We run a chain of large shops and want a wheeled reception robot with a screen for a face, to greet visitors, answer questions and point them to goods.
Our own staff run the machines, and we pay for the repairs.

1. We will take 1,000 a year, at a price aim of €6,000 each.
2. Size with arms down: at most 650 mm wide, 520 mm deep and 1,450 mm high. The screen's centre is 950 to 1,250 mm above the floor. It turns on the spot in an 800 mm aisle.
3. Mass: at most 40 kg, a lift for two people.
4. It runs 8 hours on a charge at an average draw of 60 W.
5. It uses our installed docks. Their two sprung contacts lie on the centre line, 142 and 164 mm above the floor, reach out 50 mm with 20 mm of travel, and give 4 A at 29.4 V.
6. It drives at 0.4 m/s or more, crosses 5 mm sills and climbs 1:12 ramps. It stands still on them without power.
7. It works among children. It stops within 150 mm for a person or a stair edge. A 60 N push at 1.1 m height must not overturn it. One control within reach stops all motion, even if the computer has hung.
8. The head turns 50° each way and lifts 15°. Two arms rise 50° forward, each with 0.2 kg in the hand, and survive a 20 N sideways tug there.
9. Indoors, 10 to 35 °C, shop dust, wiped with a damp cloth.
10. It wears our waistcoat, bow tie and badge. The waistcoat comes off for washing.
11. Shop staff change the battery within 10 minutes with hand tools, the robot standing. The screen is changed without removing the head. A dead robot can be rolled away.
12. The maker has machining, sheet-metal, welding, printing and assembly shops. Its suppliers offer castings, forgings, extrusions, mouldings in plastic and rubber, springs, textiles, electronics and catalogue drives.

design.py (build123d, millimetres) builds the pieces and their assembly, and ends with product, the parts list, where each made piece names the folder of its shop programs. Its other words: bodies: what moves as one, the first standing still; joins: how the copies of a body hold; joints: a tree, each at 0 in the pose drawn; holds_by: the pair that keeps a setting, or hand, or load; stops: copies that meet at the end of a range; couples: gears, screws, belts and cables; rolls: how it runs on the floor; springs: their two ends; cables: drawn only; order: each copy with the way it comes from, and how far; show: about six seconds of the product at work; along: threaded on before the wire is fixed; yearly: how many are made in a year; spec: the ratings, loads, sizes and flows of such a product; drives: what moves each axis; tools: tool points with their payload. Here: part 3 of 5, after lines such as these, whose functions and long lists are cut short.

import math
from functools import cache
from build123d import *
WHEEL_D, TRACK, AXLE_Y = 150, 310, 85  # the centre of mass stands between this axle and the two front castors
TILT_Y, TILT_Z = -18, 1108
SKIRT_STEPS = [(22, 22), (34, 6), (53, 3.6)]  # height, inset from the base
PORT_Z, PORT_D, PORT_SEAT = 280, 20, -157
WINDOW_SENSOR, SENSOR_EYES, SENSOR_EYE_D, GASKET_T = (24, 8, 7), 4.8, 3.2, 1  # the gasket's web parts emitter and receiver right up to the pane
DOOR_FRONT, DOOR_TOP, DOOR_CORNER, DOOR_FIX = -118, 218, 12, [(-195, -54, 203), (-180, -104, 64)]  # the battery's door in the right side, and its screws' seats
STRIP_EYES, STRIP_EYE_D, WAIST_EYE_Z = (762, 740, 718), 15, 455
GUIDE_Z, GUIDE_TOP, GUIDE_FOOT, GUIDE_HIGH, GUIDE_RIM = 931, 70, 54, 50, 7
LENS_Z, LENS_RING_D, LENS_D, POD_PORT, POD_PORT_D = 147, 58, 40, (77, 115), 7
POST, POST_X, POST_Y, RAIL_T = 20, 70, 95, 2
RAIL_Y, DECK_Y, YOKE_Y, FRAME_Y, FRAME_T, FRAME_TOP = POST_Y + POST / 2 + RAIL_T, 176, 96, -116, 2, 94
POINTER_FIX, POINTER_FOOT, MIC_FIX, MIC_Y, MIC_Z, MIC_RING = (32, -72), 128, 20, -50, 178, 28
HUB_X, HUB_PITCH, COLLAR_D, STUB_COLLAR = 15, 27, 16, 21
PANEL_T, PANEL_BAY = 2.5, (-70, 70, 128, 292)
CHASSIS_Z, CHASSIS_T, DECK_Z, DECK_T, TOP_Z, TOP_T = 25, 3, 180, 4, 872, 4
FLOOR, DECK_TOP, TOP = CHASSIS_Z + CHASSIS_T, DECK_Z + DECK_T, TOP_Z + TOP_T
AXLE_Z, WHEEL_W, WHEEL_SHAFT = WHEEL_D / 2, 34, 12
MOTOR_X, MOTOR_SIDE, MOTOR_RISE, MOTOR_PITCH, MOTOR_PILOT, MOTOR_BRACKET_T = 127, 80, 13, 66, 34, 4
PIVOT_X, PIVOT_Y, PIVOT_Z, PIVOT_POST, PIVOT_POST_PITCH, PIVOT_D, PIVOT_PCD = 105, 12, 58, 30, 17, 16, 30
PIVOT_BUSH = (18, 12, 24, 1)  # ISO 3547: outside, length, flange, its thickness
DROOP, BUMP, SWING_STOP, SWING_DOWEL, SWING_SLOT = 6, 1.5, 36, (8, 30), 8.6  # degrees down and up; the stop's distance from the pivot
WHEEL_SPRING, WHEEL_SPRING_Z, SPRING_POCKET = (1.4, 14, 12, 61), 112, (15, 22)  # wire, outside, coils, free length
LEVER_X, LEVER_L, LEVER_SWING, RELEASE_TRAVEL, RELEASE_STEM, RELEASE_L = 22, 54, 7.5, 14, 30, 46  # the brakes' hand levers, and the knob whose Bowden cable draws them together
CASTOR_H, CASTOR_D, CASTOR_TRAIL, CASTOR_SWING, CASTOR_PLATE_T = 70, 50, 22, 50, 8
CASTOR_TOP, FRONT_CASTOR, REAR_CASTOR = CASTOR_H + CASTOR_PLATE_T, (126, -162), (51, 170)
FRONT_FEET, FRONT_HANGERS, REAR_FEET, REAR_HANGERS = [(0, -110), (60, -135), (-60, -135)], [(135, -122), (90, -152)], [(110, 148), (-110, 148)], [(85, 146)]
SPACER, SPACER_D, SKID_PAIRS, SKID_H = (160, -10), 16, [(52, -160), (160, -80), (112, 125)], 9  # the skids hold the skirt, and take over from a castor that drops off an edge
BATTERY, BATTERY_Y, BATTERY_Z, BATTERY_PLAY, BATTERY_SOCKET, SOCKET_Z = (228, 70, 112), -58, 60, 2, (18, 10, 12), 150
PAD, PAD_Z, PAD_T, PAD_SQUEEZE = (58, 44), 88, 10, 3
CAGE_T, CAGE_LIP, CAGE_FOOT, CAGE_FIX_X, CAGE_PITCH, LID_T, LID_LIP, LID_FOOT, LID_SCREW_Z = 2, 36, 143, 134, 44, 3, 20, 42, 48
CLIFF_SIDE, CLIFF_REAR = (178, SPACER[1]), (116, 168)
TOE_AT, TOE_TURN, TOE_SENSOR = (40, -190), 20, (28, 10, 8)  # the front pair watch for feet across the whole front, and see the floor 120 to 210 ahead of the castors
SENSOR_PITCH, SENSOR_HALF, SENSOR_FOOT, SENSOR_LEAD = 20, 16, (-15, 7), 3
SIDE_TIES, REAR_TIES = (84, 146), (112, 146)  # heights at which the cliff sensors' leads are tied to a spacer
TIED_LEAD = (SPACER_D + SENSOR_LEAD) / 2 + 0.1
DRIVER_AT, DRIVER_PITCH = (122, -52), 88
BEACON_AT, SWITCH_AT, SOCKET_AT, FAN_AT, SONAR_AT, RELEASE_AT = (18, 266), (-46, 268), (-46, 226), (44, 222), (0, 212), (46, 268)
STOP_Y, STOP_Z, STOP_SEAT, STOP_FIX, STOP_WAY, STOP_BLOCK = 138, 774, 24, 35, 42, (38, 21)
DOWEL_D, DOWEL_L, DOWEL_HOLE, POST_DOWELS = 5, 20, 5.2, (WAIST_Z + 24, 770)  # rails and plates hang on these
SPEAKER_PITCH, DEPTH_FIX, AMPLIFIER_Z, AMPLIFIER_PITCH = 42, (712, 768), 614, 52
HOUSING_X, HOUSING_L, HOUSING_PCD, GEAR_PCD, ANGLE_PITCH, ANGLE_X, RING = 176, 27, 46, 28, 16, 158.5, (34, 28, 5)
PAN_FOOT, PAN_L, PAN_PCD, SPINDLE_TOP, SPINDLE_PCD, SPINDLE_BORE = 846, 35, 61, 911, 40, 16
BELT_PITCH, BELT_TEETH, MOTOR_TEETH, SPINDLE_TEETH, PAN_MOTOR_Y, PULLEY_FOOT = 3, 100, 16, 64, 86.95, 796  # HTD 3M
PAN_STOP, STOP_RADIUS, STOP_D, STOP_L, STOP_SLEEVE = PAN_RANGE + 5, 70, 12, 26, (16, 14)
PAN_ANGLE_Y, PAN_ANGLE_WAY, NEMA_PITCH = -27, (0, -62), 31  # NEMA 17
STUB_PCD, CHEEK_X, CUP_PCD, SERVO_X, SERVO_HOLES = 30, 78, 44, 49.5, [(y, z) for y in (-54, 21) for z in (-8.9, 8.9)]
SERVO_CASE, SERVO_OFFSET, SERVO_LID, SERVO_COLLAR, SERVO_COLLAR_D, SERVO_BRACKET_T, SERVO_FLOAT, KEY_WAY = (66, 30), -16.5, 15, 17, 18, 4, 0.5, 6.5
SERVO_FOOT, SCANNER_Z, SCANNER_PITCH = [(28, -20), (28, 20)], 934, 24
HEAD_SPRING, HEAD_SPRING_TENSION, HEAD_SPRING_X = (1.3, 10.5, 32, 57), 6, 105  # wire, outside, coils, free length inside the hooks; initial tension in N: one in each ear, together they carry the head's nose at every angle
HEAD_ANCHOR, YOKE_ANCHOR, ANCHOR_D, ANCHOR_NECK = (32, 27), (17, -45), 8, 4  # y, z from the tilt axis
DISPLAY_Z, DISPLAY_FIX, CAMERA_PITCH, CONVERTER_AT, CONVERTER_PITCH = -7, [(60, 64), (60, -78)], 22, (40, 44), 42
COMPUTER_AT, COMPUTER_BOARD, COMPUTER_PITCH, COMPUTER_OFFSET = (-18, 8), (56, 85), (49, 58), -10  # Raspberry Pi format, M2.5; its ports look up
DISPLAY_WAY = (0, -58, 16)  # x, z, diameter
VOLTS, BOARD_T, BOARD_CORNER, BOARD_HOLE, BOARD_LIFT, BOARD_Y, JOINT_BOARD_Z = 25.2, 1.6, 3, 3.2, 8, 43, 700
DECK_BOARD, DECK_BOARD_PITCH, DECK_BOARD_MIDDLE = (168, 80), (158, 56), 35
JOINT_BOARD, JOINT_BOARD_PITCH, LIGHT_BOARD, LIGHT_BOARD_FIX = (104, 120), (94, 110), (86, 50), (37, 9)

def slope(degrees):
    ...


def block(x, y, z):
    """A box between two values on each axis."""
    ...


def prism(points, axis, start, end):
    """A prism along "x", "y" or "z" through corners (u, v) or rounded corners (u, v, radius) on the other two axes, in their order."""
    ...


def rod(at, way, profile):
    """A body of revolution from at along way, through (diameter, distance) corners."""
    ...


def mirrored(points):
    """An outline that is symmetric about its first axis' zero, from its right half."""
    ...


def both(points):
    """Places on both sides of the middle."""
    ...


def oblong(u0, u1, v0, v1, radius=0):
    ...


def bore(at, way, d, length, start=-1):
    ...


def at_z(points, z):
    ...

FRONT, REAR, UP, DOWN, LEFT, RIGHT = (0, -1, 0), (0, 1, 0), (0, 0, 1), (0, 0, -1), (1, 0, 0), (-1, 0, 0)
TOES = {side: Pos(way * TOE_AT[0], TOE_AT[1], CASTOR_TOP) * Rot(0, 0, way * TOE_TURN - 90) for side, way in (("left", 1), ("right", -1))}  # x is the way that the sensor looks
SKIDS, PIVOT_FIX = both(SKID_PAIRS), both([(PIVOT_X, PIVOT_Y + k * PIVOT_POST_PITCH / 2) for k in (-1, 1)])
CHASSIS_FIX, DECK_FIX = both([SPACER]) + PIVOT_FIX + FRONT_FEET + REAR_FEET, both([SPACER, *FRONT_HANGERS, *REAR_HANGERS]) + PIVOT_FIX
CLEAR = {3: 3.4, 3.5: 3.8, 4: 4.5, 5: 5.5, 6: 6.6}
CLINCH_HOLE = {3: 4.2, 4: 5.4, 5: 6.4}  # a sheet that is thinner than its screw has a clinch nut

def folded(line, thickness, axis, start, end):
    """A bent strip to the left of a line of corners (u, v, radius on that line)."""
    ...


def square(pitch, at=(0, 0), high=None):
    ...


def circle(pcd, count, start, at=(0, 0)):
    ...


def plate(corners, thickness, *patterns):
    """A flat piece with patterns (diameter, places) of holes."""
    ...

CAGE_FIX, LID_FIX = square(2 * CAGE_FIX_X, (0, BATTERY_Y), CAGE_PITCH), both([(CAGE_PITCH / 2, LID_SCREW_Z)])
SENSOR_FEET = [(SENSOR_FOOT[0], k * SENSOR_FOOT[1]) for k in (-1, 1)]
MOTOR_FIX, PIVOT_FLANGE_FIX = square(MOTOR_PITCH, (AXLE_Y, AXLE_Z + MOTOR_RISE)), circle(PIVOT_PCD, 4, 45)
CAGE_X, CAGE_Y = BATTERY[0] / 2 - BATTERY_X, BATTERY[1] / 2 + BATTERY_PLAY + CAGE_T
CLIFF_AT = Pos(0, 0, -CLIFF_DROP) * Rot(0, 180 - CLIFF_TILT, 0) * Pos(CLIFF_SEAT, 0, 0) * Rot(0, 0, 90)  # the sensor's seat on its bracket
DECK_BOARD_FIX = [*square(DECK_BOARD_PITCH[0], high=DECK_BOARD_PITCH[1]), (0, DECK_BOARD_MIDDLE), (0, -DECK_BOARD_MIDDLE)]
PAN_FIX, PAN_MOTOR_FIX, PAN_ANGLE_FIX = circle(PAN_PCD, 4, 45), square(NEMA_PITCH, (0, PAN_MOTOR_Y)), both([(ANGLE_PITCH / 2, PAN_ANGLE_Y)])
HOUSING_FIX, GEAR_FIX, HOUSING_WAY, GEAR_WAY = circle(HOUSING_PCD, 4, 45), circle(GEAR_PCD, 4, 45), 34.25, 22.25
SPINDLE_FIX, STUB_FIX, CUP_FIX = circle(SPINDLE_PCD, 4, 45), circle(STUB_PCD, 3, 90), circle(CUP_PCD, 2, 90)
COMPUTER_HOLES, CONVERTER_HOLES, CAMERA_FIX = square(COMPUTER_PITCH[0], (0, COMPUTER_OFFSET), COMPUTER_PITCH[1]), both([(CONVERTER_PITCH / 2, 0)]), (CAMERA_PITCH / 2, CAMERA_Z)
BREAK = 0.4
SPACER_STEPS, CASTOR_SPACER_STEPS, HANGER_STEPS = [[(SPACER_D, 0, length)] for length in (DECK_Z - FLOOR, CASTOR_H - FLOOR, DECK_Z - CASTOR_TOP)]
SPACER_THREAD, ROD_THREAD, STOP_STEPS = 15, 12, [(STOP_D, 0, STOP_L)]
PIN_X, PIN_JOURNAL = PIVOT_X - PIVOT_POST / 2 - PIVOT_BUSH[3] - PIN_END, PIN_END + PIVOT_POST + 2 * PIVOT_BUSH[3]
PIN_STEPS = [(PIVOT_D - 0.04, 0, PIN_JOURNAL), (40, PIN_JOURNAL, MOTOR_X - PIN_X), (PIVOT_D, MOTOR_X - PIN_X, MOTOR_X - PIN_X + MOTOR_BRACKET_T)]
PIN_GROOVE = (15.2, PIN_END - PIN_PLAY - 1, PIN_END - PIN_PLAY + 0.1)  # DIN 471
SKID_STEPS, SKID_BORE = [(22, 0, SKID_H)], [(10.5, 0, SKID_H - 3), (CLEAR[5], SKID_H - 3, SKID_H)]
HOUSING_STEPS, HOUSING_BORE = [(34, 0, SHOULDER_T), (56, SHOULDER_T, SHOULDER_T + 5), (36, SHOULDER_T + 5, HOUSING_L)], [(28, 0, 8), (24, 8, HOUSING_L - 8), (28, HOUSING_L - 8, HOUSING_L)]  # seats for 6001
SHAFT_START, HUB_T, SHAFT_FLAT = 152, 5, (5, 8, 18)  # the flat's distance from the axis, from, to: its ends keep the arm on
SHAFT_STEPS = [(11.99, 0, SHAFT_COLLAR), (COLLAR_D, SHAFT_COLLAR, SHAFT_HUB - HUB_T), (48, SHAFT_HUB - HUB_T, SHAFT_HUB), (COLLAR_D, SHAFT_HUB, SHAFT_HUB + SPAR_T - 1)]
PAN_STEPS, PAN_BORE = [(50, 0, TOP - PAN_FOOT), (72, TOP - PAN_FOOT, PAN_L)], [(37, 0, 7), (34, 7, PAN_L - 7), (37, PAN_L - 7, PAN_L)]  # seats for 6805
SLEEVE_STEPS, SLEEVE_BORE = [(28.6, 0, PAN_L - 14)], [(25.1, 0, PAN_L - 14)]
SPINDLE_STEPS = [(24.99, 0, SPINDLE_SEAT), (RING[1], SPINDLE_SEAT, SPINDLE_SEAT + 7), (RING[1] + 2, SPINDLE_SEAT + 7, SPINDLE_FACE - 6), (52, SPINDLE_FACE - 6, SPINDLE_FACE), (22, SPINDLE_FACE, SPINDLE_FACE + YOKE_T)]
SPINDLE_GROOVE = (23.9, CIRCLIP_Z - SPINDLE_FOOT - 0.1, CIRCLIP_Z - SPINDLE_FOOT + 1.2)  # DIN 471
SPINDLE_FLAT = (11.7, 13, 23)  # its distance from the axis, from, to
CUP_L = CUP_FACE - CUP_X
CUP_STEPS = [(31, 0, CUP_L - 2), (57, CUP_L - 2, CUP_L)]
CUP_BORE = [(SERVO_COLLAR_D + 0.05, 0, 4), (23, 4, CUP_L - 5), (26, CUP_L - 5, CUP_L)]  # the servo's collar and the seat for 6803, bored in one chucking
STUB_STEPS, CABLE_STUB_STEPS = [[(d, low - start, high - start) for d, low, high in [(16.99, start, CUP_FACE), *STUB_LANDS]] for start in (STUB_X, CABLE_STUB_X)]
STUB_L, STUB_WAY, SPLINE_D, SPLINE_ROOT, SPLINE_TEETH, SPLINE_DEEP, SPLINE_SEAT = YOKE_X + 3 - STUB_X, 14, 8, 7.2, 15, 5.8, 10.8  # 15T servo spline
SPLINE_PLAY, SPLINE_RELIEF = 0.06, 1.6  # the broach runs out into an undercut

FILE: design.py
DRIVE_STUB_BORE = [(SPLINE_ROOT + 0.05, 0, SPLINE_DEEP - SPLINE_RELIEF), (SPLINE_D + 0.8, SPLINE_DEEP - SPLINE_RELIEF, SPLINE_DEEP), (CLEAR[4], SPLINE_DEEP, SPLINE_SEAT), (7.5, SPLINE_SEAT, STUB_L)]


def profile(steps, inside=False, edge=BREAK):
    """The corners (diameter, z) of a stepped outside or bore; its ends and its outside corners are chamfered."""
    way, corners = (-1 if inside else 1), []
    for k, (d, low, high) in enumerate(steps):
        before, after = k == 0 or way * steps[k - 1][0] < way * d, k == len(steps) - 1 or way * steps[k + 1][0] < way * d
        corners += [(d - 2 * way * edge, low), (d, low + edge)] if before and (k == 0 or not inside) else [(d, low)]
        corners += [(d, high - edge), (d - 2 * way * edge, high)] if after and (k == len(steps) - 1 or not inside) else [(d, high)]
    return corners


def turned(steps, inside=(), *patterns):
    """A turned piece about z; patterns: (diameter, places, from, to) of holes along it."""
    with BuildPart() as part:
        with BuildSketch(Plane.XZ):
            back = profile(inside, True)[::-1] if inside else [(0, steps[-1][2]), (0, steps[0][1])]
            Polygon(*[(d / 2, z) for d, z in profile(steps) + back], align=None)
        revolve()
        for d, places, low, high in patterns:
            add([bore((x, y, 0), UP, d, high, low) for x, y in places], mode=Mode.SUBTRACT)
    return part.part


CENTRE = [(0, 0)]


def spacer(steps):
    length = steps[0][2]
    return turned(steps, (), (6, CENTRE, 0, SPACER_THREAD), (6, CENTRE, length - SPACER_THREAD, length))


def make_deck_spacer():
    return spacer(SPACER_STEPS)


def make_castor_spacer():
    return spacer(CASTOR_SPACER_STEPS)


def make_castor_hanger():
    return spacer(HANGER_STEPS)


def make_pivot_pin():
    d, low, high = PIN_GROOVE
    with BuildPart() as part:
        add(turned(PIN_STEPS, (), (5, PIVOT_FLANGE_FIX, *PIN_STEPS[1][1:])))
        add(tube(PIVOT_D + 4, d, high - low).moved(Pos(0, 0, low)), mode=Mode.SUBTRACT)
    return part.part


def make_skid():
    return turned(SKID_STEPS, SKID_BORE)


def make_stop_pin():
    return turned(STOP_STEPS, (), (5, CENTRE, 0, ROD_THREAD))


def make_shoulder_housing():
    return turned(HOUSING_STEPS, HOUSING_BORE, (CLEAR[4], HOUSING_FIX, *HOUSING_STEPS[1][1:]))


def make_shoulder_shaft():
    flat, start, end = SHAFT_FLAT
    with BuildPart() as part:
        add(turned(SHAFT_STEPS, (), (4, square(HUB_PITCH), *SHAFT_STEPS[2][1:])))
        add(block((flat, 10), (-10, 10), (start, end)), mode=Mode.SUBTRACT)
    return part.part


def make_pan_housing():
    return turned(PAN_STEPS, PAN_BORE, (CLEAR[4], PAN_FIX, TOP - PAN_FOOT - 1, PAN_L), (3, PAN_ANGLE_FIX, TOP - PAN_FOOT - 1, PAN_L))


def make_bearing_spacer():
    return turned(SLEEVE_STEPS, SLEEVE_BORE)


def make_pan_spindle():
    (d, low, high), (flat, start, end) = SPINDLE_GROOVE, SPINDLE_FLAT
    with BuildPart() as part:
        add(turned(SPINDLE_STEPS, [(SPINDLE_BORE, 0, SPINDLE_STEPS[-1][2])], (4, SPINDLE_FIX, *SPINDLE_STEPS[-2][1:])))
        add([tube(30, d, high - low).moved(Pos(0, 0, low)), block((flat, 15), (-10, 10), (start, end))], mode=Mode.SUBTRACT)
    return part.part


def make_bearing_cup():
    return turned(CUP_STEPS, CUP_BORE, (CLEAR[3], CUP_FIX, 0, CUP_L), (KEY_WAY, SERVO_HOLES[2:], 0, CUP_L))


def spline(play):
    """The outline of a servo's spline."""
    return [((d + play) / 2 * math.cos(turn := 2 * math.pi * (k + share) / SPLINE_TEETH), (d + play) / 2 * math.sin(turn)) for k in range(SPLINE_TEETH) for share, d in ((0, SPLINE_D), (0.5, SPLINE_ROOT))]


def make_drive_stub():
    with BuildPart() as part:
        add(turned(STUB_STEPS, DRIVE_STUB_BORE, (CLEAR[3], STUB_FIX, STUB_L - 4, STUB_L)))
        add(prism(spline(SPLINE_PLAY), "z", 0, SPLINE_DEEP), mode=Mode.SUBTRACT)
    return part.part


def make_cable_stub():
    _, under, length = CABLE_STUB_STEPS[-1]
    return turned(CABLE_STUB_STEPS, [(STUB_WAY, 0, length)], (CLEAR[3], STUB_FIX, under, length))


# ---------------------------------------------------------------- springs
WHEEL_SPRING_Y = (PIVOT_Y + PIVOT_POST / 2 - SPRING_POCKET[1] - 0.3 * (SPRING_POCKET[0] - WHEEL_SPRING[1]), AXLE_Y - MOTOR_SIDE / 2)  # from the pocket's cone to the gearhead
WHEEL_SPRING_L, HEAD_SPRING_L = WHEEL_SPRING_Y[1] - WHEEL_SPRING_Y[0], math.dist(HEAD_ANCHOR, YOKE_ANCHOR)


def coil(spring, length):
    wire, outside, *_ = spring
    return tube(outside, outside - 2 * wire, length)


def make_wheel_spring():
    return coil(WHEEL_SPRING, WHEEL_SPRING_L)


def make_head_spring():
    return coil(HEAD_SPRING, HEAD_SPRING_L)


# ---------------------------------------------------------------- circuit boards
JOINT_BOARD_FIX = square(JOINT_BOARD_PITCH[0], high=JOINT_BOARD_PITCH[1])
LIGHT_WAY = (16, (0, SCANNER_Z - GUIDE_Z))


def board(size, places, *more):
    return plate(oblong(-size[0] / 2, size[0] / 2, -size[1] / 2, size[1] / 2, BOARD_CORNER), BOARD_T, (BOARD_HOLE, places), *more)


def make_power_board():
    return board(DECK_BOARD, DECK_BOARD_FIX)


def make_motion_board():
    return board(DECK_BOARD, DECK_BOARD_FIX)


def make_joint_board():
    return board(JOINT_BOARD, JOINT_BOARD_FIX)


def make_light_board():
    return board(LIGHT_BOARD, both([LIGHT_BOARD_FIX]), (LIGHT_WAY[0], [LIGHT_WAY[1]]))


# ---------------------------------------------------------------- standard parts
def tube(outside, inside, length):
    with BuildPart() as part:
        with BuildSketch():
            Circle(outside / 2)
            Circle(inside / 2, mode=Mode.SUBTRACT)
        extrude(amount=length)
    return part.part


def unit(solids, hollows=()):
    """A bought part from its plain bodies, less its holes."""
    with BuildPart() as part:
        add(list(solids))
        if hollows:
            add(list(hollows), mode=Mode.SUBTRACT)
    return part.part


def lathed(*corners):
    return rod((0, 0, 0), UP, corners)


def hexagon(flats, low, high):
    return prism(circle(flats / math.cos(math.pi / 6), 6, 30), "z", low, high)


def through(places, d, low, high):
    return [bore((x, y, 0), UP, d, high, low) for x, y in places]


def slab(wide, deep, low, high, radius=1, at=(0, 0)):
    return prism(oblong(at[0] - wide / 2, at[0] + wide / 2, at[1] - deep / 2, at[1] + deep / 2, radius), "z", low, high)


def tapped(d, places, mouth, floor, male=False, pitch=None):
    return [{"male": male, "d": d, "pitch": pitch or {3: 0.5, 4: 0.7, 5: 0.8}[d], "from": [x, y, mouth], "to": [x, y, floor]} for x, y in places]


# Head diameter, head height and key of each thread
HEADS = {"ISO4762": {3: (5.5, 3, 2.5), 4: (7, 4, 3), 5: (8.5, 5, 4), 6: (10, 6, 5)}, "ISO7380": {2.5: (4.7, 1.4, 1.5), 3: (5.7, 1.65, 2), 4: (7.6, 2.2, 2.5), 5: (9.5, 2.75, 3), 6: (10.5, 3.3, 4)}}


def make_screw(standard, d, length):
    shank = [(0.78 * d, -length), (d, 0.12 * d - length), (d, 0)]
    if standard == "TAPPING":
        return unit([lathed((0.7, -length), (d, 2.8 - length), (d, 0), (6.6, 0), (6.6, 1.7), (4.5, 2.9))], [slab(3.6, 0.9, 1.2, 3, 0), slab(0.9, 3.6, 1.2, 3, 0)])
    if standard == "ISO4026":
        return unit([lathed(*shank)], [hexagon(d / 2, -d / 2, 0)])
    head, high, key = HEADS[standard][d]
    crown = [(head, high - 0.1 * d), (head - 0.2 * d, high)] if standard == "ISO4762" else [(head, 0.15 * high), (0.86 * head, 0.5 * high), (0.55 * head, high)]
    return unit([lathed(*shank, (head, 0), *crown)], [hexagon(key, 0.4 * high, high)])


def make_clinch_nut(d):
    body_d, high = {3: (6.3, 1.5), 4: (7.9, 2), 5: (8.7, 2)}[d]
    return unit([lathed((CLINCH_HOLE[d], -0.9), (CLINCH_HOLE[d], 0), (body_d, 0), (body_d, high))], through(CENTRE, d, -1, high))

def make_clinch_standoff(length, d=3):
    return tube(CLINCH_HOLE[3], d, length)


def make_hexagon_standoff(length, male):
    return unit([hexagon(5.5, 0, length), *through(CENTRE, 3, -male, 0)], through(CENTRE, 3, length - 8, length))


def make_nut(d, flats, high):
    return unit([hexagon(flats, 0, high)], through(CENTRE, d, 0, high))


def make_washer():
    """A large washer M5 to ISO 7093."""
    return tube(15, 5.3, 1)


def make_dowel(d=DOWEL_D, length=DOWEL_L):
    return unit([lathed((0.8 * d, 0), (d, 0.1 * d), (d, length - 0.1 * d), (0.8 * d, length))])


def make_pivot_bush():
    outside, length, flange, t = PIVOT_BUSH
    return unit([lathed((outside - 0.4, t - length), (outside, t - length + 0.6), (outside, 0), (flange, 0), (flange, t))], through(CENTRE, PIVOT_D, -length, t))


def make_spring_anchor(thread, reach):
    """A hexagon post whose groove, reach above its seat, takes a spring's hook."""
    return unit([lathed((0.8 * thread, -thread), (thread, 0.5 - thread), (thread, 0)), hexagon(ANCHOR_D, 0, reach - 6),
                 lathed((6, reach - 6), (6, reach - 1.5), (ANCHOR_NECK, reach - 0.7), (ANCHOR_NECK, reach + 0.7), (6, reach + 1.5), (6, reach + 3))])


def make_cable_tie():
    """Drawn round a spacer and a sensor's lead, which lies on +x."""
    with BuildPart() as part:
        with BuildSketch():
            for grow, mode in ((1, Mode.ADD), (0, Mode.SUBTRACT)):
                big, small = SPACER_D / 2 + grow, SENSOR_LEAD / 2 + 0.2 + grow
                lean = math.acos((big - small) / TIED_LEAD)
                Circle(big, mode=mode)
                Polygon(*[(u + r * math.cos(lean), way * r * math.sin(lean)) for u, r, way in ((0, big, 1), (0, big, -1), (TIED_LEAD, small, -1), (TIED_LEAD, small, 1))], align=None, mode=mode)
                with Locations((TIED_LEAD, 0)):
                    Circle(small, mode=mode)
        extrude(amount=1.25, both=True)
        with Locations((-SPACER_D / 2 - 2.2, 0)):
            Box(3.6, 5, 4.7)
    return part.part


def make_slot_nut():
    """Its sprung ball presses on the groove's floor, and keeps it where it is put."""
    return unit([prism(mirrored([(2.4, 0.8), (2.4, 0), (4, 0), (4, -2.4), (2.7, -3.7)]), "x", -4, 7.5), Solid.make_sphere(1).moved(Pos(5.9, 0, -3.68))], through(CENTRE, 5, -4, 1))


# Bore, inner ring, outside, width
BEARINGS = {"6001": (12, 17.1, 28, 8), "6805": (25, 28.8, 37, 7), "6803": (17, 19.9, 26, 5)}


def make_inner_ring(size):
    d, ring, _, wide = BEARINGS[size]
    return unit([lathed((ring, 0), (ring, wide))], [lathed((d + 0.6, 0), (d, 0.3), (d, wide - 0.3), (d + 0.6, wide))])


def make_outer_ring(size):
    _, ring, d, wide = BEARINGS[size]
    return unit([lathed((d - 0.6, 0), (d, 0.3), (d, wide - 0.3), (d - 0.6, wide))], through(CENTRE, ring + 0.2, 0, wide))


def make_circlip():
    return unit([tube(30, SPINDLE_GROOVE[0], 1.2)], [block((-2.1, 2.1), (-20, 0), (0, 2))])


def make_pivot_circlip():
    return unit([tube(PIVOT_D + 4, PIN_GROOVE[0], 1)], [block((-1.5, 1.5), (-20, 0), (0, 2))])


def make_chin_buffer():
    return unit([lathed((8.4, -3), (10, 0))])


def make_stop_sleeve():
    return tube(STOP_SLEEVE[0], STOP_D, STOP_SLEEVE[1])


def make_ring_magnet():
    outside, inside, thick = RING
    return tube(outside, inside + 0.1, thick)


# ---------------------------------------------------------------- bought units
WHEEL_SEAT = TRACK / 2 - WHEEL_W / 2 - MOTOR_X
KEY_AT, SHAFT_END = WHEEL_SEAT + 15, WHEEL_SEAT + 29.5


def make_wheel_motor():
    """The gearhead's face lies on z = 0, the body's middle above the shaft on +y; the brake, with its lever's pins, is at the far end."""
    middle = (0, MOTOR_RISE)
    return unit([slab(MOTOR_SIDE, MOTOR_SIDE, -42, 0, 7, middle), slab(MOTOR_SIDE, MOTOR_SIDE, -52, -42, 9, middle), rod((*middle, 0), UP, [(46, -124), (46, -99), (66, -99), (76, -94), (76, -52)]), *through(CENTRE, MOTOR_PILOT, 0, 3),
                 rod((0, MOTOR_RISE + 36, -55), REAR, [(12, 0), (12, 6)]), bore((*middle, LEVER_X - MOTOR_X), LEFT, 4, 27, -27)],
                [*through(square(MOTOR_PITCH, middle), 5, -12, 0), *through(CENTRE, 16.2, -20, 3)])


def make_brake_lever():
    """A stirrup about the brake, its pins on the x axis; the eye at its tip takes the Bowden cable."""
    stirrup = folded(mirrored([(25.2, -5), (25.2, 26.5, 24)]), 2, "z", -4, 4)
    return unit([stirrup, slab(10, LEVER_L - 20, -1.5, 1.5, 2, (0, LEVER_L / 2 + 15))], [bore((0, 0, 0), LEFT, 4.1, 30, -30), *through([(0, LEVER_L)], 2, -2, 2)])


def make_release_barrel():
    """Its flange lies on z = 0; the lock and the switch are inside"""
    return unit([lathed((12, -RELEASE_L), (12, 0), (16, 0), (15, 2))], [*through(CENTRE, 6.1, -6, 2), *through(CENTRE, 9.1, -RELEASE_STEM, -6), *through(CENTRE, 4.2, -RELEASE_L, -RELEASE_STEM)])


def make_release_knob():
    return unit([lathed((9, -RELEASE_STEM), (9, -RELEASE_TRAVEL - 6), (6, -RELEASE_TRAVEL - 6), (6, 6), (9, 6), (10, 14), (20, 17), (20, 21), (16, 23))])


def make_key():
    return unit([prism(oblong(-2, 2, -10, 10, 2), "y", 0, 4)])


def make_wheel_shaft():
    return unit([lathed((16, -19.9), (16, WHEEL_SEAT), (WHEEL_SHAFT, WHEEL_SEAT), (WHEEL_SHAFT, SHAFT_END - 0.5), (WHEEL_SHAFT - 1, SHAFT_END))],
                [prism(oblong(-2, 2, KEY_AT - 10, KEY_AT + 10, 2), "y", 3.5, 8), *through(CENTRE, 5, SHAFT_END - 14, SHAFT_END)])


def make_wheel_hub():
    rim = WHEEL_D - 30
    return unit([lathed((rim, 0), (rim, WHEEL_W))], [tube(rim - 12, 30, 12), tube(rim - 12, 30, 14).moved(Pos(0, 0, WHEEL_W - 14)), *through(CENTRE, 31, 30, WHEEL_W), *through(circle(68, 6, 0), 20, 0, WHEEL_W),
                                                     lathed((WHEEL_SHAFT + 1, 0), (WHEEL_SHAFT + 0.02, 0.5), (WHEEL_SHAFT + 0.02, WHEEL_W)), block((-2.01, 2.01), (0, 7.8), (0, WHEEL_W))])


def make_tyre():
    with BuildPart() as part:
        add(tube(WHEEL_D, WHEEL_D - 30, WHEEL_W))
        fillet(part.edges().filter_by(GeomType.CIRCLE).group_by(SortBy.RADIUS)[-1], 7)
    return part.part


CASTOR_W, CASTOR_HUB, CASTOR_PIN, CASTOR_AXLE = 18, 22, 6, CASTOR_D / 2 - CASTOR_H
CASTOR_HEAD, CASTOR_CUP, CASTOR_SHEET, CASTOR_KING, CASTOR_STEM = 36, 4, 2, 12, (10, 15)
ON_CASTOR_AXLE = Location((CASTOR_TRAIL, 0, CASTOR_AXLE), (90, 0, 0))


def make_castor_top():
    under = -CASTOR_CUP - CASTOR_SHEET - 0.4
    with BuildPart() as part:
        add(through(CENTRE, CASTOR_HEAD, -CASTOR_CUP, 0))
        fillet(part.edges().sort_by(Axis.Z)[-1], CASTOR_CUP / 2)
        add([*through(CENTRE, CASTOR_KING, under, 0), *through(CENTRE, CASTOR_KING + 5, under - 2, under), *through(CENTRE, CASTOR_STEM[0], 0, CASTOR_STEM[1])])
        chamfer(part.edges().sort_by(Axis.Z)[-1], 1)
    return part.part


def make_castor_fork():
    """The wheel trails on +x."""
    top, wide = -CASTOR_CUP - 0.2, CASTOR_HUB + 2 * CASTOR_SHEET
    with BuildPart() as part:
        with BuildSketch(Plane.XY.offset(top)):
            Circle(CASTOR_HEAD / 2)
            Rectangle(0.7 * CASTOR_HEAD, wide)
            Circle(CASTOR_KING / 2 + 0.1, mode=Mode.SUBTRACT)
        extrude(amount=-CASTOR_SHEET)
        for side in (-1, 1):
            with BuildSketch(Plane.XZ.offset(side * (CASTOR_HUB + CASTOR_SHEET) / 2)):
                with Locations((0, top - CASTOR_SHEET / 2)):
                    Rectangle(0.7 * CASTOR_HEAD, CASTOR_SHEET)
                with Locations((CASTOR_TRAIL, CASTOR_AXLE)):
                    Circle(1.3 * CASTOR_PIN)
                make_hull()
            extrude(amount=CASTOR_SHEET / 2, both=True)
        with Locations(ON_CASTOR_AXLE):
            Cylinder(0.85 * CASTOR_PIN, wide + 0.8 * CASTOR_PIN)
            Cylinder(0.85 * CASTOR_PIN, CASTOR_HUB, mode=Mode.SUBTRACT)
            Cylinder(CASTOR_PIN / 2, CASTOR_HUB)
    return part.part


def make_castor_wheel():
    with BuildPart() as part:
        with Locations(ON_CASTOR_AXLE):
            Cylinder(CASTOR_D / 2, CASTOR_W)
            fillet(part.edges().filter_by(GeomType.CIRCLE), CASTOR_W / 5)
            Cylinder(0.37 * CASTOR_D, CASTOR_W, mode=Mode.SUBTRACT)
            Cylinder(0.37 * CASTOR_D, CASTOR_W / 2)
            Cylinder(1.15 * CASTOR_PIN, CASTOR_HUB - 0.4)
            Cylinder(CASTOR_PIN / 2 + 0.1, CASTOR_HUB, mode=Mode.SUBTRACT)
    return part.part


def make_battery():
    with BuildPart() as part:
        Box(*BATTERY, align=(Align.CENTER, Align.CENTER, Align.MIN))
        fillet(part.edges(), 4)
        with BuildSketch(Plane.YZ.offset(-BATTERY[0] / 2)):
            with Locations((0, SOCKET_Z - BATTERY_Z)):
                RectangleRounded(*BATTERY_SOCKET[:2], 2)
        extrude(amount=-BATTERY_SOCKET[2])
    return part.part


def nema(low, high):
    return prism(mirrored([(16.65, -21.15), (21.15, -16.65), (21.15, 16.65), (16.65, 21.15)]), "z", low, high)


def make_arm_motor():
    return unit([nema(-78, -38), lathed((36, -38), (36, 0), (22, 0), (22, 2)), slab(16, 6, -76, -68, 0, (0, -24))], [*through(GEAR_FIX, 3, -7, 0), *through(CENTRE, 8.1, -10, 2)])


def make_arm_motor_shaft():
    return unit([lathed((8, -9.9), (8, 19.5), (7, 20))], [block((3, 5), (-5, 5), (6, 20))])


def make_pan_motor():
    return unit([nema(-48, 0), *through(CENTRE, 22, 0, 2), slab(16, 6, -46, -38, 0, (0, -24))], [*through(square(NEMA_PITCH), 3, -4.5, 0), *through(CENTRE, 5.1, -10, 2)])


def make_pan_motor_shaft():
    return unit([lathed((5, -9.9), (5, 23.6), (4.2, 24))], [block((2, 5), (-5, 5), (5, 24))])


CLUTCH_X = 124
CLUTCH_L, CLUTCH_SCREWS = HOUSING_X - CLUTCH_X, [(7, 3), (41, SHAFT_FLAT[0])]  # along it, the flat's distance from the axis


def make_slip_clutch():
    """The Oldham coupling, which takes the offset between gearbox and shaft, and the hubs, which slip above 3 N m, are one piece"""
    return unit([lathed((26, 0), (26, 12), (24, 12), (24, 18), (34, 18), (34, 32), (RING[1], 32), (RING[1], CLUTCH_L - 1), (16.5, CLUTCH_L - 1), (16.5, CLUTCH_L))],
                [*through(CENTRE, 8.02, 0, 12), *through(CENTRE, 12.02, 26, CLUTCH_L), *[bore((0, 0, z), LEFT, 4, 20, 0) for z, _ in CLUTCH_SCREWS]])


def make_angle_sensor():
    return unit([slab(24, 10, 0, 8)], through(both([(ANGLE_PITCH / 2, 0)]), 3.2, 0, 8))


PULLEY_R = [teeth * BELT_PITCH / (2 * math.pi) for teeth in (SPINDLE_TEETH, MOTOR_TEETH)]
BELT_WRAP = math.asin((PULLEY_R[0] - PULLEY_R[1]) / PAN_MOTOR_Y)
BELT_RUN, BELT_Z, BELT_LAND = PAN_MOTOR_Y * math.cos(BELT_WRAP), -6.35, 0.38


def on_belt(s, out):
    """The point s along the belt from where it leaves the spindle's pulley, out from the pitch line; the motor lies on +y."""
    (big, small), a = PULLEY_R, BELT_WRAP
    turn, centre, radius, on = a, 0, big, s
    if s > BELT_RUN:
        turn, centre, radius, on = a + (s - BELT_RUN) / small, PAN_MOTOR_Y, small, 0
    if s > (back := BELT_RUN + small * (math.pi - 2 * a)):
        turn, on = math.pi - a, s - back
    if s > back + BELT_RUN:
        turn, centre, radius, on = math.pi - a + (s - back - BELT_RUN) / big, 0, big, 0
    return (radius + out) * math.cos(turn) - on * math.sin(turn), centre + (radius + out) * math.sin(turn) + on * math.cos(turn)


def make_belt():
    tooth = [(-1, 0), (-0.4, 1.1), (0.4, 1.1), (1, 0)]
    inside = [on_belt((k + 0.5) * BELT_PITCH + u, -BELT_LAND - 0.02 - deep) for k in range(BELT_TEETH) for u, deep in tooth]
    return unit([prism([on_belt(k * BELT_PITCH / 2, 0.8) for k in range(2 * BELT_TEETH)], "z", -4.5, 4.5)], [prism(inside, "z", -5, 5)])


def pulley(teeth, tooth, hub, shaft, screw, screw_z):
    """A flanged pulley whose top lies on z = 0, with a groove under that tooth of the belt and a set screw's hole along x."""
    radius = teeth * BELT_PITCH / (2 * math.pi)
    x, y = on_belt((tooth + 0.5) * BELT_PITCH, 0)
    first = math.atan2(y - (PAN_MOTOR_Y if teeth == MOTOR_TEETH else 0), x)
    edge = [((radius - BELT_LAND - deep) * math.cos(turn := first + (k * BELT_PITCH + u) / radius), (radius - BELT_LAND - deep) * math.sin(turn))
            for k in range(teeth) for u, deep in ((-1.1, 0), (-0.55, 1.28), (0.55, 1.28), (1.1, 0))]
    return unit([prism(edge, "z", -11.5, -1.2), *through(CENTRE, 2 * radius + 2.8, -1.2, 0), *through(CENTRE, 2 * radius + 2.8, -12.7, -11.5), lathed(*hub)],
                [*through(CENTRE, shaft + 0.02, -30, 0), bore((0, 0, screw_z), LEFT, screw, 30, 0)])


MOTOR_SET_Z, SPINDLE_SET_Z = -16.2, -17


def make_motor_pulley():
    return pulley(MOTOR_TEETH, 30, [(12, -19.7), (12, -12.7)], 5, 3, MOTOR_SET_Z)


def make_spindle_pulley():
    return pulley(SPINDLE_TEETH, 80, [(40, -21.5), (40, -12.7)], 25, 4, SPINDLE_SET_Z)


def make_servo():
    """The underside of the ears lies on z = 0, the longer end on -x."""
    middle = (SERVO_OFFSET, 0)
    return unit([slab(*SERVO_CASE, -41, SERVO_LID, 1.5, middle), slab(83, SERVO_CASE[1], 0, 4, 2.4, middle), *through(CENTRE, SERVO_COLLAR_D, SERVO_LID, SERVO_COLLAR)],
                [*through(SERVO_HOLES, 5.5, 0, 4), *through(CENTRE, SPLINE_D + 0.2, 13, SERVO_COLLAR)])


SERVO_TOP = SERVO_COLLAR + 6


def make_servo_output():
    return unit([*through(CENTRE, SPLINE_D + 0.1, 13.1, SERVO_COLLAR), prism(spline(0), "z", SERVO_COLLAR, SERVO_TOP)], through(CENTRE, 4, SERVO_TOP - 7, SERVO_TOP))


def make_range_sensor():
    return unit([slab(28, 14, 0, 10)], [*through(both([(SENSOR_PITCH / 2, 0)]), 3.2, 0, 10), slab(7, 5, 9.5, 10)])


def make_toe_sensor():
    long, wide, high = TOE_SENSOR
    return unit([slab(long, wide, 0, high)], [*through(both([(SENSOR_PITCH / 2, 0)]), 3.2, 0, high), slab(7, 4, high - 0.5, high)])


def make_window_sensor():
    """Its face lies on z = 0, and looks to -z."""
    long, wide, high = WINDOW_SENSOR
    return unit([slab(long, wide, 0, high)], through(both([(SENSOR_EYES / 2, 0)]), 2, 0, 0.3))


def make_sensor_gasket():
    """Black foam tape that bonds a sensor flat to its pane."""
    long, wide, _ = WINDOW_SENSOR
    return plate(oblong(-long / 2, long / 2, -wide / 2, wide / 2, 1), GASKET_T, (SENSOR_EYE_D, both([(SENSOR_EYES / 2, 0)])))


def make_front_sonar():
    return unit([lathed((16, -12), (16, -2), (24, -2), (24, 0), (PORT_D - 0.2, 0), (PORT_D - 0.2, 14.5), (PORT_D - 1.5, 15.5))], [tube(14, 12.5, 1).moved(Pos(0, 0, 14.7))])


def make_rear_sonar():
    return unit([lathed((20, -22), (20, 0), (24, 0), (23, 2))], [tube(14, 12.5, 1).moved(Pos(0, 0, 1.2))])


def make_beacon_receiver():
    return unit([lathed((12, -16), (12, 0), (15, 0), (14, 2), (8, 2), (5, 4))])


def make_motion_sensor():
    return unit([slab(34, 22, 0, 10), lathed((14, 10), (14, 36), (12, 38), (6, 39.5))], through(both([(13, 0)]), 3.2, 0, 10))


def make_depth_camera():
    eyes = [(0, z - STRIP_EYES[1]) for z in STRIP_EYES]
    reach = [46.5 + y * slope(2) for _, y in eyes]
    return unit([slab(24, 90, 0, 24, 4), *[rod((*eye, 0), UP, [(14, 24), (14, end), (12.5, end + 0.8)]) for eye, end in zip(eyes, reach)]],
                [*through([(0, z - STRIP_EYES[1]) for z in DEPTH_FIX], 3, 0, 6), *[bore((*eye, end), UP, 9, 2, -0.5) for eye, end in zip(eyes, reach)]])


def make_speaker():
    return unit([slab(52, 52, 0, 2, 6), lathed((36, -32), (40, -29), (40, -18), (30, -18), (47, 0))], [lathed((12, -9), (43, 0), (45, 2)), *through(square(SPEAKER_PITCH), 3.4, 0, 2)])


def make_amplifier():
    return unit([slab(62, 40, 0, 1.6, 2), slab(20, 20, 1.6, 12), slab(36, 7, 1.6, 10, 0, (0, 15)), *through(both([(12, -15)]), 7, 1.6, 12)], through(both([(AMPLIFIER_PITCH / 2, 0)]), 3.2, 0, 2))


def make_wheel_driver():
    return unit([slab(60, 96, 0, 2, 3), slab(60, 78, 2, 28, 2)], [*through([(0, k * DRIVER_PITCH / 2) for k in (-1, 1)], 3.4, 0, 2), *[slab(3, 80, 22, 28, 0, (x, 0)) for x in (8, 14, 20, 26)]])


def make_stop_button():
    return unit([lathed((22, -14), (22, 0), (29.5, 0), (29.5, 11), (22, 11), (22, 20), (40, 20), (40, 33), (34, 38), (16, 39)), slab(3, 3, 0.2 - RAIL_T, 0, 0, (0, 11.2))])


def make_stop_contacts():
    return unit([lathed((29, -14), (29, 0)), slab(*STOP_BLOCK, -44, -14)], through(CENTRE, 22, -13, 0))


def make_power_switch():
    return unit([lathed((20, -18), (20, 0), (23, 0), (22, 2)), prism([(-8, 2), (8, 2), (8, 5), (-8, 2.5)], "x", -5.5, 5.5), *[slab(4.8, 0.8, -26, -18, 0, (0, y)) for y in (-3.5, 3.5)]])


def make_charging_socket():
    return unit([lathed((12, -14), (12, 0), (13.8, 0), (13.8, 2)), *[slab(2.2, 0.4, -18.5, -14, 0, (0, y)) for y in (0, -4)]], [tube(6.3, 2.45, 10).moved(Pos(0, 0, -8))])


def make_fan():
    """Frame and rotor as one piece"""
    blades = [(Rot(0, 0, 360 * k / 7) * Pos(14, 0, 5.5) * Rot(35, 0, 0) * block((-5, 3.8), (-4, 4), (-0.4, 0.4))) for k in range(7)]
    return unit([slab(40, 40, 0, 10, 3).cut(*through(CENTRE, 37.4, 0, 10)), *through(CENTRE, 21, 0, 9), slab(39, 2, 0, 1.5, 0), *blades], through(square(32), 3.5, 0, 10))


def make_fan_guard():
    return unit([slab(40, 40, 0, 2, 3).cut(*through(CENTRE, 37, 0, 2)), tube(28, 25, 2), tube(16, 13, 2), slab(39, 2, 0, 2, 0), slab(2, 39, 0, 2, 0)], through(square(32), 3.5, 0, 2))


def make_cable_clip():
    """Drawn shut, without its catch"""
    return unit([slab(14, 12, 0, 10, 0)], [prism(oblong(-6, 6, 1, 9, 2), "y", -7, 7)])


def make_cable_bush(d):
    """Its barbs are left off"""
    return unit([lathed((d - 1, -6), (d, -5), (d, 0), (d + 4, 0), (d + 3, 1.5))], [lathed((d - 2.6, -6), (d - 2.6, 0.8), (d - 1.2, 1.5))])


def make_scanner():
    return unit([slab(32, 22, -20, 0, 2), *through(CENTRE, 14, 0, 27)], [*through(both([(SCANNER_PITCH / 2, 0)]), 3, -7, 0), *through(CENTRE, 10, 26, 27)])


DISPLAY_LIFT, DISPLAY_TAB, CAMERA_T, PORTS_HIGH = 20, 1.6, 14, 16
DISPLAY_TABS = [(x, z - DISPLAY_Z) for x, z in both(DISPLAY_FIX)]


def make_display():
    return unit([slab(206, 132, 0, 5, 3), *[slab(10, 11, 0, DISPLAY_TAB, 0, at) for at in DISPLAY_TABS], slab(70, 26, -4, 0, 1, (0, DISPLAY_WAY[1] - DISPLAY_Z))],
                [*through(DISPLAY_TABS, BOARD_HOLE, 0, DISPLAY_TAB), slab(192, 120, 4.7, 5, 0)])


def make_camera():
    return unit([slab(30, 14, 0, CAMERA_T), lathed((10.4, CAMERA_T), (10.4, 27.5), (9, 28.2))], [*through(both([(CAMERA_PITCH / 2, 0)]), BOARD_HOLE, 0, CAMERA_T), *through(CENTRE, 5, 27.4, 29)])


def make_computer():
    """The USB ports lie at the +y end, the pin header on -x, the picture's socket on +x."""
    side, middle = COMPUTER_PITCH[0] / 2, (0, COMPUTER_OFFSET)
    return unit([slab(*COMPUTER_BOARD, 0, BOARD_T, 3), slab(32, 34, BOARD_T, 5, 1, middle), *[slab(1.5, 30, 5, 18, 0, (x, COMPUTER_OFFSET)) for x in range(-15, 16, 5)],
                 slab(50, 18, BOARD_T, PORTS_HIGH, 0, (0, COMPUTER_BOARD[1] / 2 - 9)), slab(5, 50, BOARD_T, 10, 0, (-side, COMPUTER_OFFSET)), slab(7, 40, BOARD_T, 6, 0, (side, COMPUTER_OFFSET))],
                through(COMPUTER_HOLES, 2.7, 0, BOARD_T))


def make_converter():
    return unit([slab(50, 26, 0, BOARD_T, 2), slab(34, 22, BOARD_T, 10)], through(CONVERTER_HOLES, BOARD_HOLE, 0, BOARD_T))


def make_pointer():
    x, y = POINTER_FIX
    return unit([slab(48, 58, 0, 38, 4, (0, -79)), slab(2 * x + 12, 14, 0, 3, 3, (0, y)), rod((0, -108, LENS_Z - POINTER_FOOT), FRONT, [(32, 0), (32, 8)])],
                [*through(both([POINTER_FIX]), 4, 0, 3), bore((0, -115, LENS_Z - POINTER_FOOT), FRONT, 26, 2, 0)])


def make_microphones():
    return unit([*through(CENTRE, 66, -1.6, 0), *[slab(4, 3, 0, 1.2, 0, at) for at in circle(2 * MIC_RING, 6, 30)], slab(12, 6, -5, -1.6, 0, (0, 22))], through(both([(MIC_FIX, 0)]), 4, -2, 0))


# ---------------------------------------------------------------- places and order of assembly
PLACES, BODIES, JOINS, SCREWS, SPRINGS = {}, {"frame": []}, [], {}, []
HERE, HEAD, SIDES = Location(), Location((0, TILT_Y, TILT_Z)), {"left": Location(), "right": Rot(0, 0, 180)}
# Set screws, the screws in shaft ends and those of motors, castors and spindle go in with thread locker
SCREW_KINDS = {"Cap": "ISO4762", "Button": "ISO7380", "Set": "ISO4026", "Tapping": "TAPPING"}


def on(at, way=UP, x=None):
    """The place that puts a piece's origin at a point and its z along way; lying down, its y points up."""
    return Plane(at, x_dir=x or (LEFT if way[2] else Vector(UP).cross(Vector(way))), z_dir=way).location


def spot(place, x, y, z):
    return (place * Location((x, y, z))).position


def facing(place, way=UP):
    return [round(v, 5) + 0.0 for v in spot(place, *way) - place.position]


def fit(name, places, body="frame"):
    """Notes copies of a piece on a body, and gives their names."""
    known = PLACES.setdefault(name, [])
    copies = [f"{name}-{len(known) + k}" for k in range(1, len(places) + 1)]
    known.extend(places)
    BODIES.setdefault(body, []).extend(copies)
    return copies


def fitted(name, piece):
    return [place * piece for place in PLACES[name]]


def put(copies, way=None, travel=40, **more):
    return {"put": copies, **({"from": list(way), "travel": travel} if way else {}), **more}


def group(name, way, travel, *steps):
    return [{"group": name, "steps": list(steps)}, put([f"@{name}"], way, travel)]


def join(copies, other, how):
    JOINS.extend([copy, other, how] for copy in copies)
    return copies


def screws(kind, d, length, place, points, z, body="frame", way=UP, path=None):
    """Screws at points (x, y) of a place, with their heads on its level z and looking along way; path: their way out, where it isn't open."""
    name = f"{kind} screw {'' if kind == 'Tapping' else 'M'}{d}x{length}"
    SCREWS[name] = (SCREW_KINDS[kind], d, length)
    copies = fit(name, [place * on((x, y, z), way) for x, y in points], body)
    return put(copies, path=path) if path else put(copies, facing(place, way), length + 2)


def clinched(d, sheet, place, points, z, body="frame", way=UP):
    return pressed(f"Clinch nut M{d}", sheet, place, points, z, body, way)


def clip(place, holder, body="frame"):
    return put(join(fit("Cable clip", [place], body), holder, "glue"), facing(place), 12)


def pressed(name, sheet, place, points, z, body="frame", way=UP, travel=5):
    """Clinch nuts and bushes, pressed in from the side that they stand on."""
    return put(join(fit(name, [place * on((x, y, z), way) for x, y in points], body), sheet, "press"), facing(place, way), travel)


def standoffs(length, sheet, place, points, z, body="frame", d=3):
    """Clinch standoffs, pressed through a sheet from its far face on level z."""
    return put(join(fit(f"Clinch standoff M{d}x{length}", [place * on((x, y, z)) for x, y in points], body), sheet, "press"), facing(place, DOWN), length + 2)


def bearing(size, place, z, fixed, turning, way):
    at = place * Pos(0, 0, z)
    return put(fit(f"Outer ring {size}", [at], fixed) + fit(f"Inner ring {size}", [at], turning), facing(place, way), 12)


SENSOR_FIX = both([(SENSOR_PITCH / 2, 0)])


def cliff_sensor(place):
    return [put(fit("Range sensor", [place]), UP, 15), screws("Cap", 3, 14, place, SENSOR_FIX, 0, way=DOWN)]


def toe_sensor(place):
    seat, brackets = place * CLIFF_AT, fit("Cliff bracket", [place])
    return [*group(f"post of {brackets[0]}", facing(place, LEFT), 30, put(brackets), clinched(3, brackets[0], seat, SENSOR_FIX, -RAIL_T, way=DOWN),
                   put(fit("Toe sensor", [seat]), facing(seat), 15), screws("Button", 3, 12, seat, SENSOR_FIX, TOE_SENSOR[2])),
            screws("Button", 3, 6, place, SENSOR_FEET, RAIL_T)]


def sprung(name, start, end):
    """Notes a spring from one (body, point) to another, and gives its copy."""
    way = (Vector(end[1]) - Vector(start[1])).normalized()
    copies = fit(name, [on(start[1], tuple(way), LEFT)], start[0])
    SPRINGS.append({"copy": copies[0], "from": [start[0], list(start[1])], "to": [end[0], list(end[1])]})
    return copies


def wheel_drive(side, s):
    swing, body = f"{side} swing", f"{side} wheel"
    axle, pivot = Pos(0, AXLE_Y, 0) * SIDES[side] * on((MOTOR_X, 0, AXLE_Z), LEFT), on((0, PIVOT_Y, PIVOT_Z), (s, 0, 0))
    hub, out, inward = axle * Pos(0, 0, WHEEL_SEAT), facing(axle), facing(axle, DOWN)
    return [*group(f"{side} drive", UP, 160,
                   put(posts := fit("Pivot post", [Pos(s * PIVOT_X, PIVOT_Y, FLOOR)])),
                   *[pressed("Pivot bush", posts[0], pivot, CENTRE, PIVOT_X + way[2] * PIVOT_POST / 2, way=way, travel=14) for way in (UP, DOWN)],
                   pressed("Stop dowel", posts[0], pivot, [(0, SWING_STOP)], MOTOR_X + MOTOR_BRACKET_T + 1 - SWING_DOWEL[1], travel=22),
                   put(sprung("Wheel spring", *[(on_body, (s * PIVOT_X, y, WHEEL_SPRING_Z)) for on_body, y in zip(("frame", swing), WHEEL_SPRING_Y)]), REAR, 26),
                   *group(swing, out, 50,
                          put(fit("Motor bracket", [on((s * (MOTOR_X + MOTOR_BRACKET_T / 2) - MOTOR_BRACKET_T / 2, 0, 0), LEFT)], swing)),
                          put(fit("Pivot pin", [pivot * Pos(0, 0, PIN_X)], swing), inward, 10),
                          screws("Button", 5, 10, pivot, PIVOT_FLANGE_FIX, MOTOR_X + MOTOR_BRACKET_T, swing),
                          put(fit("Wheel motor", [axle], swing) + fit("Wheel shaft", [axle], body) + fit("Brake lever", [axle * Pos(0, MOTOR_RISE, LEVER_X - MOTOR_X)], f"{side} lever"), inward, 50),
                          screws("Cap", 5, 12, axle, square(MOTOR_PITCH, (0, MOTOR_RISE)), MOTOR_BRACKET_T, swing),
                          put(fit("Key", [axle * Pos(0, 3.5, KEY_AT)], body), UP, 6),
                          put(fit("Wheel hub", [hub], body) + fit("Tyre", [hub], body), out, 40),
                          put(fit("Washer M5", [hub * Pos(0, 0, 30)], body), out, 8),
                          screws("Button", 5, 12, hub, CENTRE, 31, body)),
                   put(fit("Pivot circlip", [pivot * Pos(0, 0, PIN_X + PIN_GROOVE[1])], swing), inward, 8))]


CASTORS = {f"{side} {end}": at for end, place in (("front", FRONT_CASTOR), ("rear", REAR_CASTOR)) for side, at in zip(SIDES, both([place]))}


def castor_plate(name, end, hangers):
    """A plate with its hangers; each castor is screwed into it, and locked by a thin nut."""
    steps = [put(fit(name, [Pos(0, 0, CASTOR_H)])), put(fit("Castor hanger", [Pos(at) for at in at_z(hangers, CASTOR_TOP)]), UP, 20), screws("Button", 6, 20, HERE, both(hangers), CASTOR_H, way=DOWN)]
    for castor in [f"{side} {end}" for side in SIDES]:
        place = Pos(*CASTORS[castor], CASTOR_H) * Rot(0, 0, 90)
        steps += [put(fit("Castor top", [place]) + fit("Castor fork", [place], f"{castor} fork") + fit("Castor wheel", [place], f"{castor} roller"), DOWN, 20),
                  put(fit("Lock nut M10", [place * Pos(0, 0, CASTOR_PLATE_T)]), UP, 10)]
    return steps


def ties(at, heights, spacers):
    """Cable ties round a pair of spacers, with the leads on their outer sides."""
    return [put(join(fit("Cable tie", [Pos(x, y, z) * turn for z in heights]), spacer, "tie"), in_place="tied") for (x, y), turn, spacer in zip(both([at]), SIDES.values(), spacers)]


LIDS = {side: Pos(0, BATTERY_Y, 0) * turn * Pos(CAGE_X, 0, 0) for side, turn in SIDES.items()}
ON_LID, TOE_CLIP = on((0, 0, 0), LEFT), Pos(0, -152, CASTOR_TOP)


def battery_lid(side, path):
    return [put(fit("Battery lid", [LIDS[side]]), path=path), screws("Button", 5, 10, LIDS[side] * ON_LID, LID_FIX, LID_T, path=path)]


BASE_STEPS = [
    put(fit("Chassis", [Pos(0, 0, CHASSIS_Z)])),
    clinched(5, "Chassis-1", HERE, SKIDS, FLOOR),
    clinched(4, "Chassis-1", on(DOOR_FIX[1], LEFT), CENTRE, CHASSIS_T),
    *[step for at, along in ((CLIFF_SIDE, REAR), (CLIFF_REAR, LEFT)) for place in at_z([at], FLOOR + 10) for step in cliff_sensor(on(place, DOWN, along))],
    *wheel_drive("left", 1), *wheel_drive("right", -1),
    *group("battery cage", UP, 130,
           put(fit("Battery cage", [HERE])),
           clinched(5, "Battery cage-1", HERE, CAGE_FIX, FLOOR + CAGE_T),
           *[clinched(5, "Battery cage-1", lid * ON_LID, LID_FIX, -CAGE_T, way=DOWN) for lid in LIDS.values()],
           *battery_lid("left", [[30, 0, 0]]),
           put(join(fit("Battery pad", [LIDS["left"] * ON_LID * Pos(0, PAD_Z, -PAD_T)]), "Battery lid-1", "glue"), RIGHT, 25)),
    screws("Button", 5, 10, HERE, CAGE_FIX, CHASSIS_Z, way=DOWN),
    put(fit("Castor spacer", [Pos(x, y, FLOOR) for x, y in FRONT_FEET + REAR_FEET]) + fit("Deck spacer", [Pos(at) for at in at_z([SPACER], FLOOR)]), UP, 20),
    screws("Button", 6, 16, HERE, CHASSIS_FIX, CHASSIS_Z, way=DOWN),
    *group("front castors", UP, 120, *castor_plate("Castor plate", "front", FRONT_HANGERS), *[step for toe in TOES.values() for step in toe_sensor(toe)], clip(TOE_CLIP, "Castor plate-1")),
    *group("rear castors", UP, 120, *castor_plate("Rear castor plate", "rear", REAR_HANGERS)),
    screws("Button", 6, 20, HERE, FRONT_FEET + REAR_FEET, CASTOR_TOP),
    *ties(SPACER, SIDE_TIES, ["Deck spacer-1", "Deck spacer-2"]), *ties(REAR_HANGERS[0], REAR_TIES, ["Castor hanger-5", "Castor hanger-6"]),
    *group("skirt", DOWN, 60, put(fit("Skirt", [HERE])), put(join(fit("Bumper", [HERE]), "Skirt-1", "glue"), DOWN, 30)),
    put(fit("Skid", [Pos(x, y, SKIRT_STEPS[0][0] - SKID_H) for x, y in SKIDS]), DOWN, 10),
    screws("Button", 5, 12, HERE, SKIDS, SKIRT_STEPS[0][0] - SKID_H + SKID_BORE[0][2], way=DOWN),
]

# Upright planes through the middle, whose z looks to the front and to the rear
FORE, AFT = on((0, 0, 0), FRONT), on((0, 0, 0), REAR)
POWER_BOARD, MOTION_BOARD = [Pos(0, side * BOARD_Y, DECK_TOP + BOARD_LIFT) for side in (1, -1)]

PANEL, DRIVERS = on((0, DECK_Y, 0), REAR), [Pos(side * DRIVER_AT[0], DRIVER_AT[1], DECK_TOP) * turn for side, turn in zip((1, -1), SIDES.values())]
RELEASE = PANEL * Pos(*RELEASE_AT, PANEL_T)


def through_panel(name, at, nut):
    return [put(fit(name, [PANEL * Pos(*at, PANEL_T)]), REAR, 30), put(fit(nut, [PANEL * Pos(*at, -3)]), FRONT, 30)]
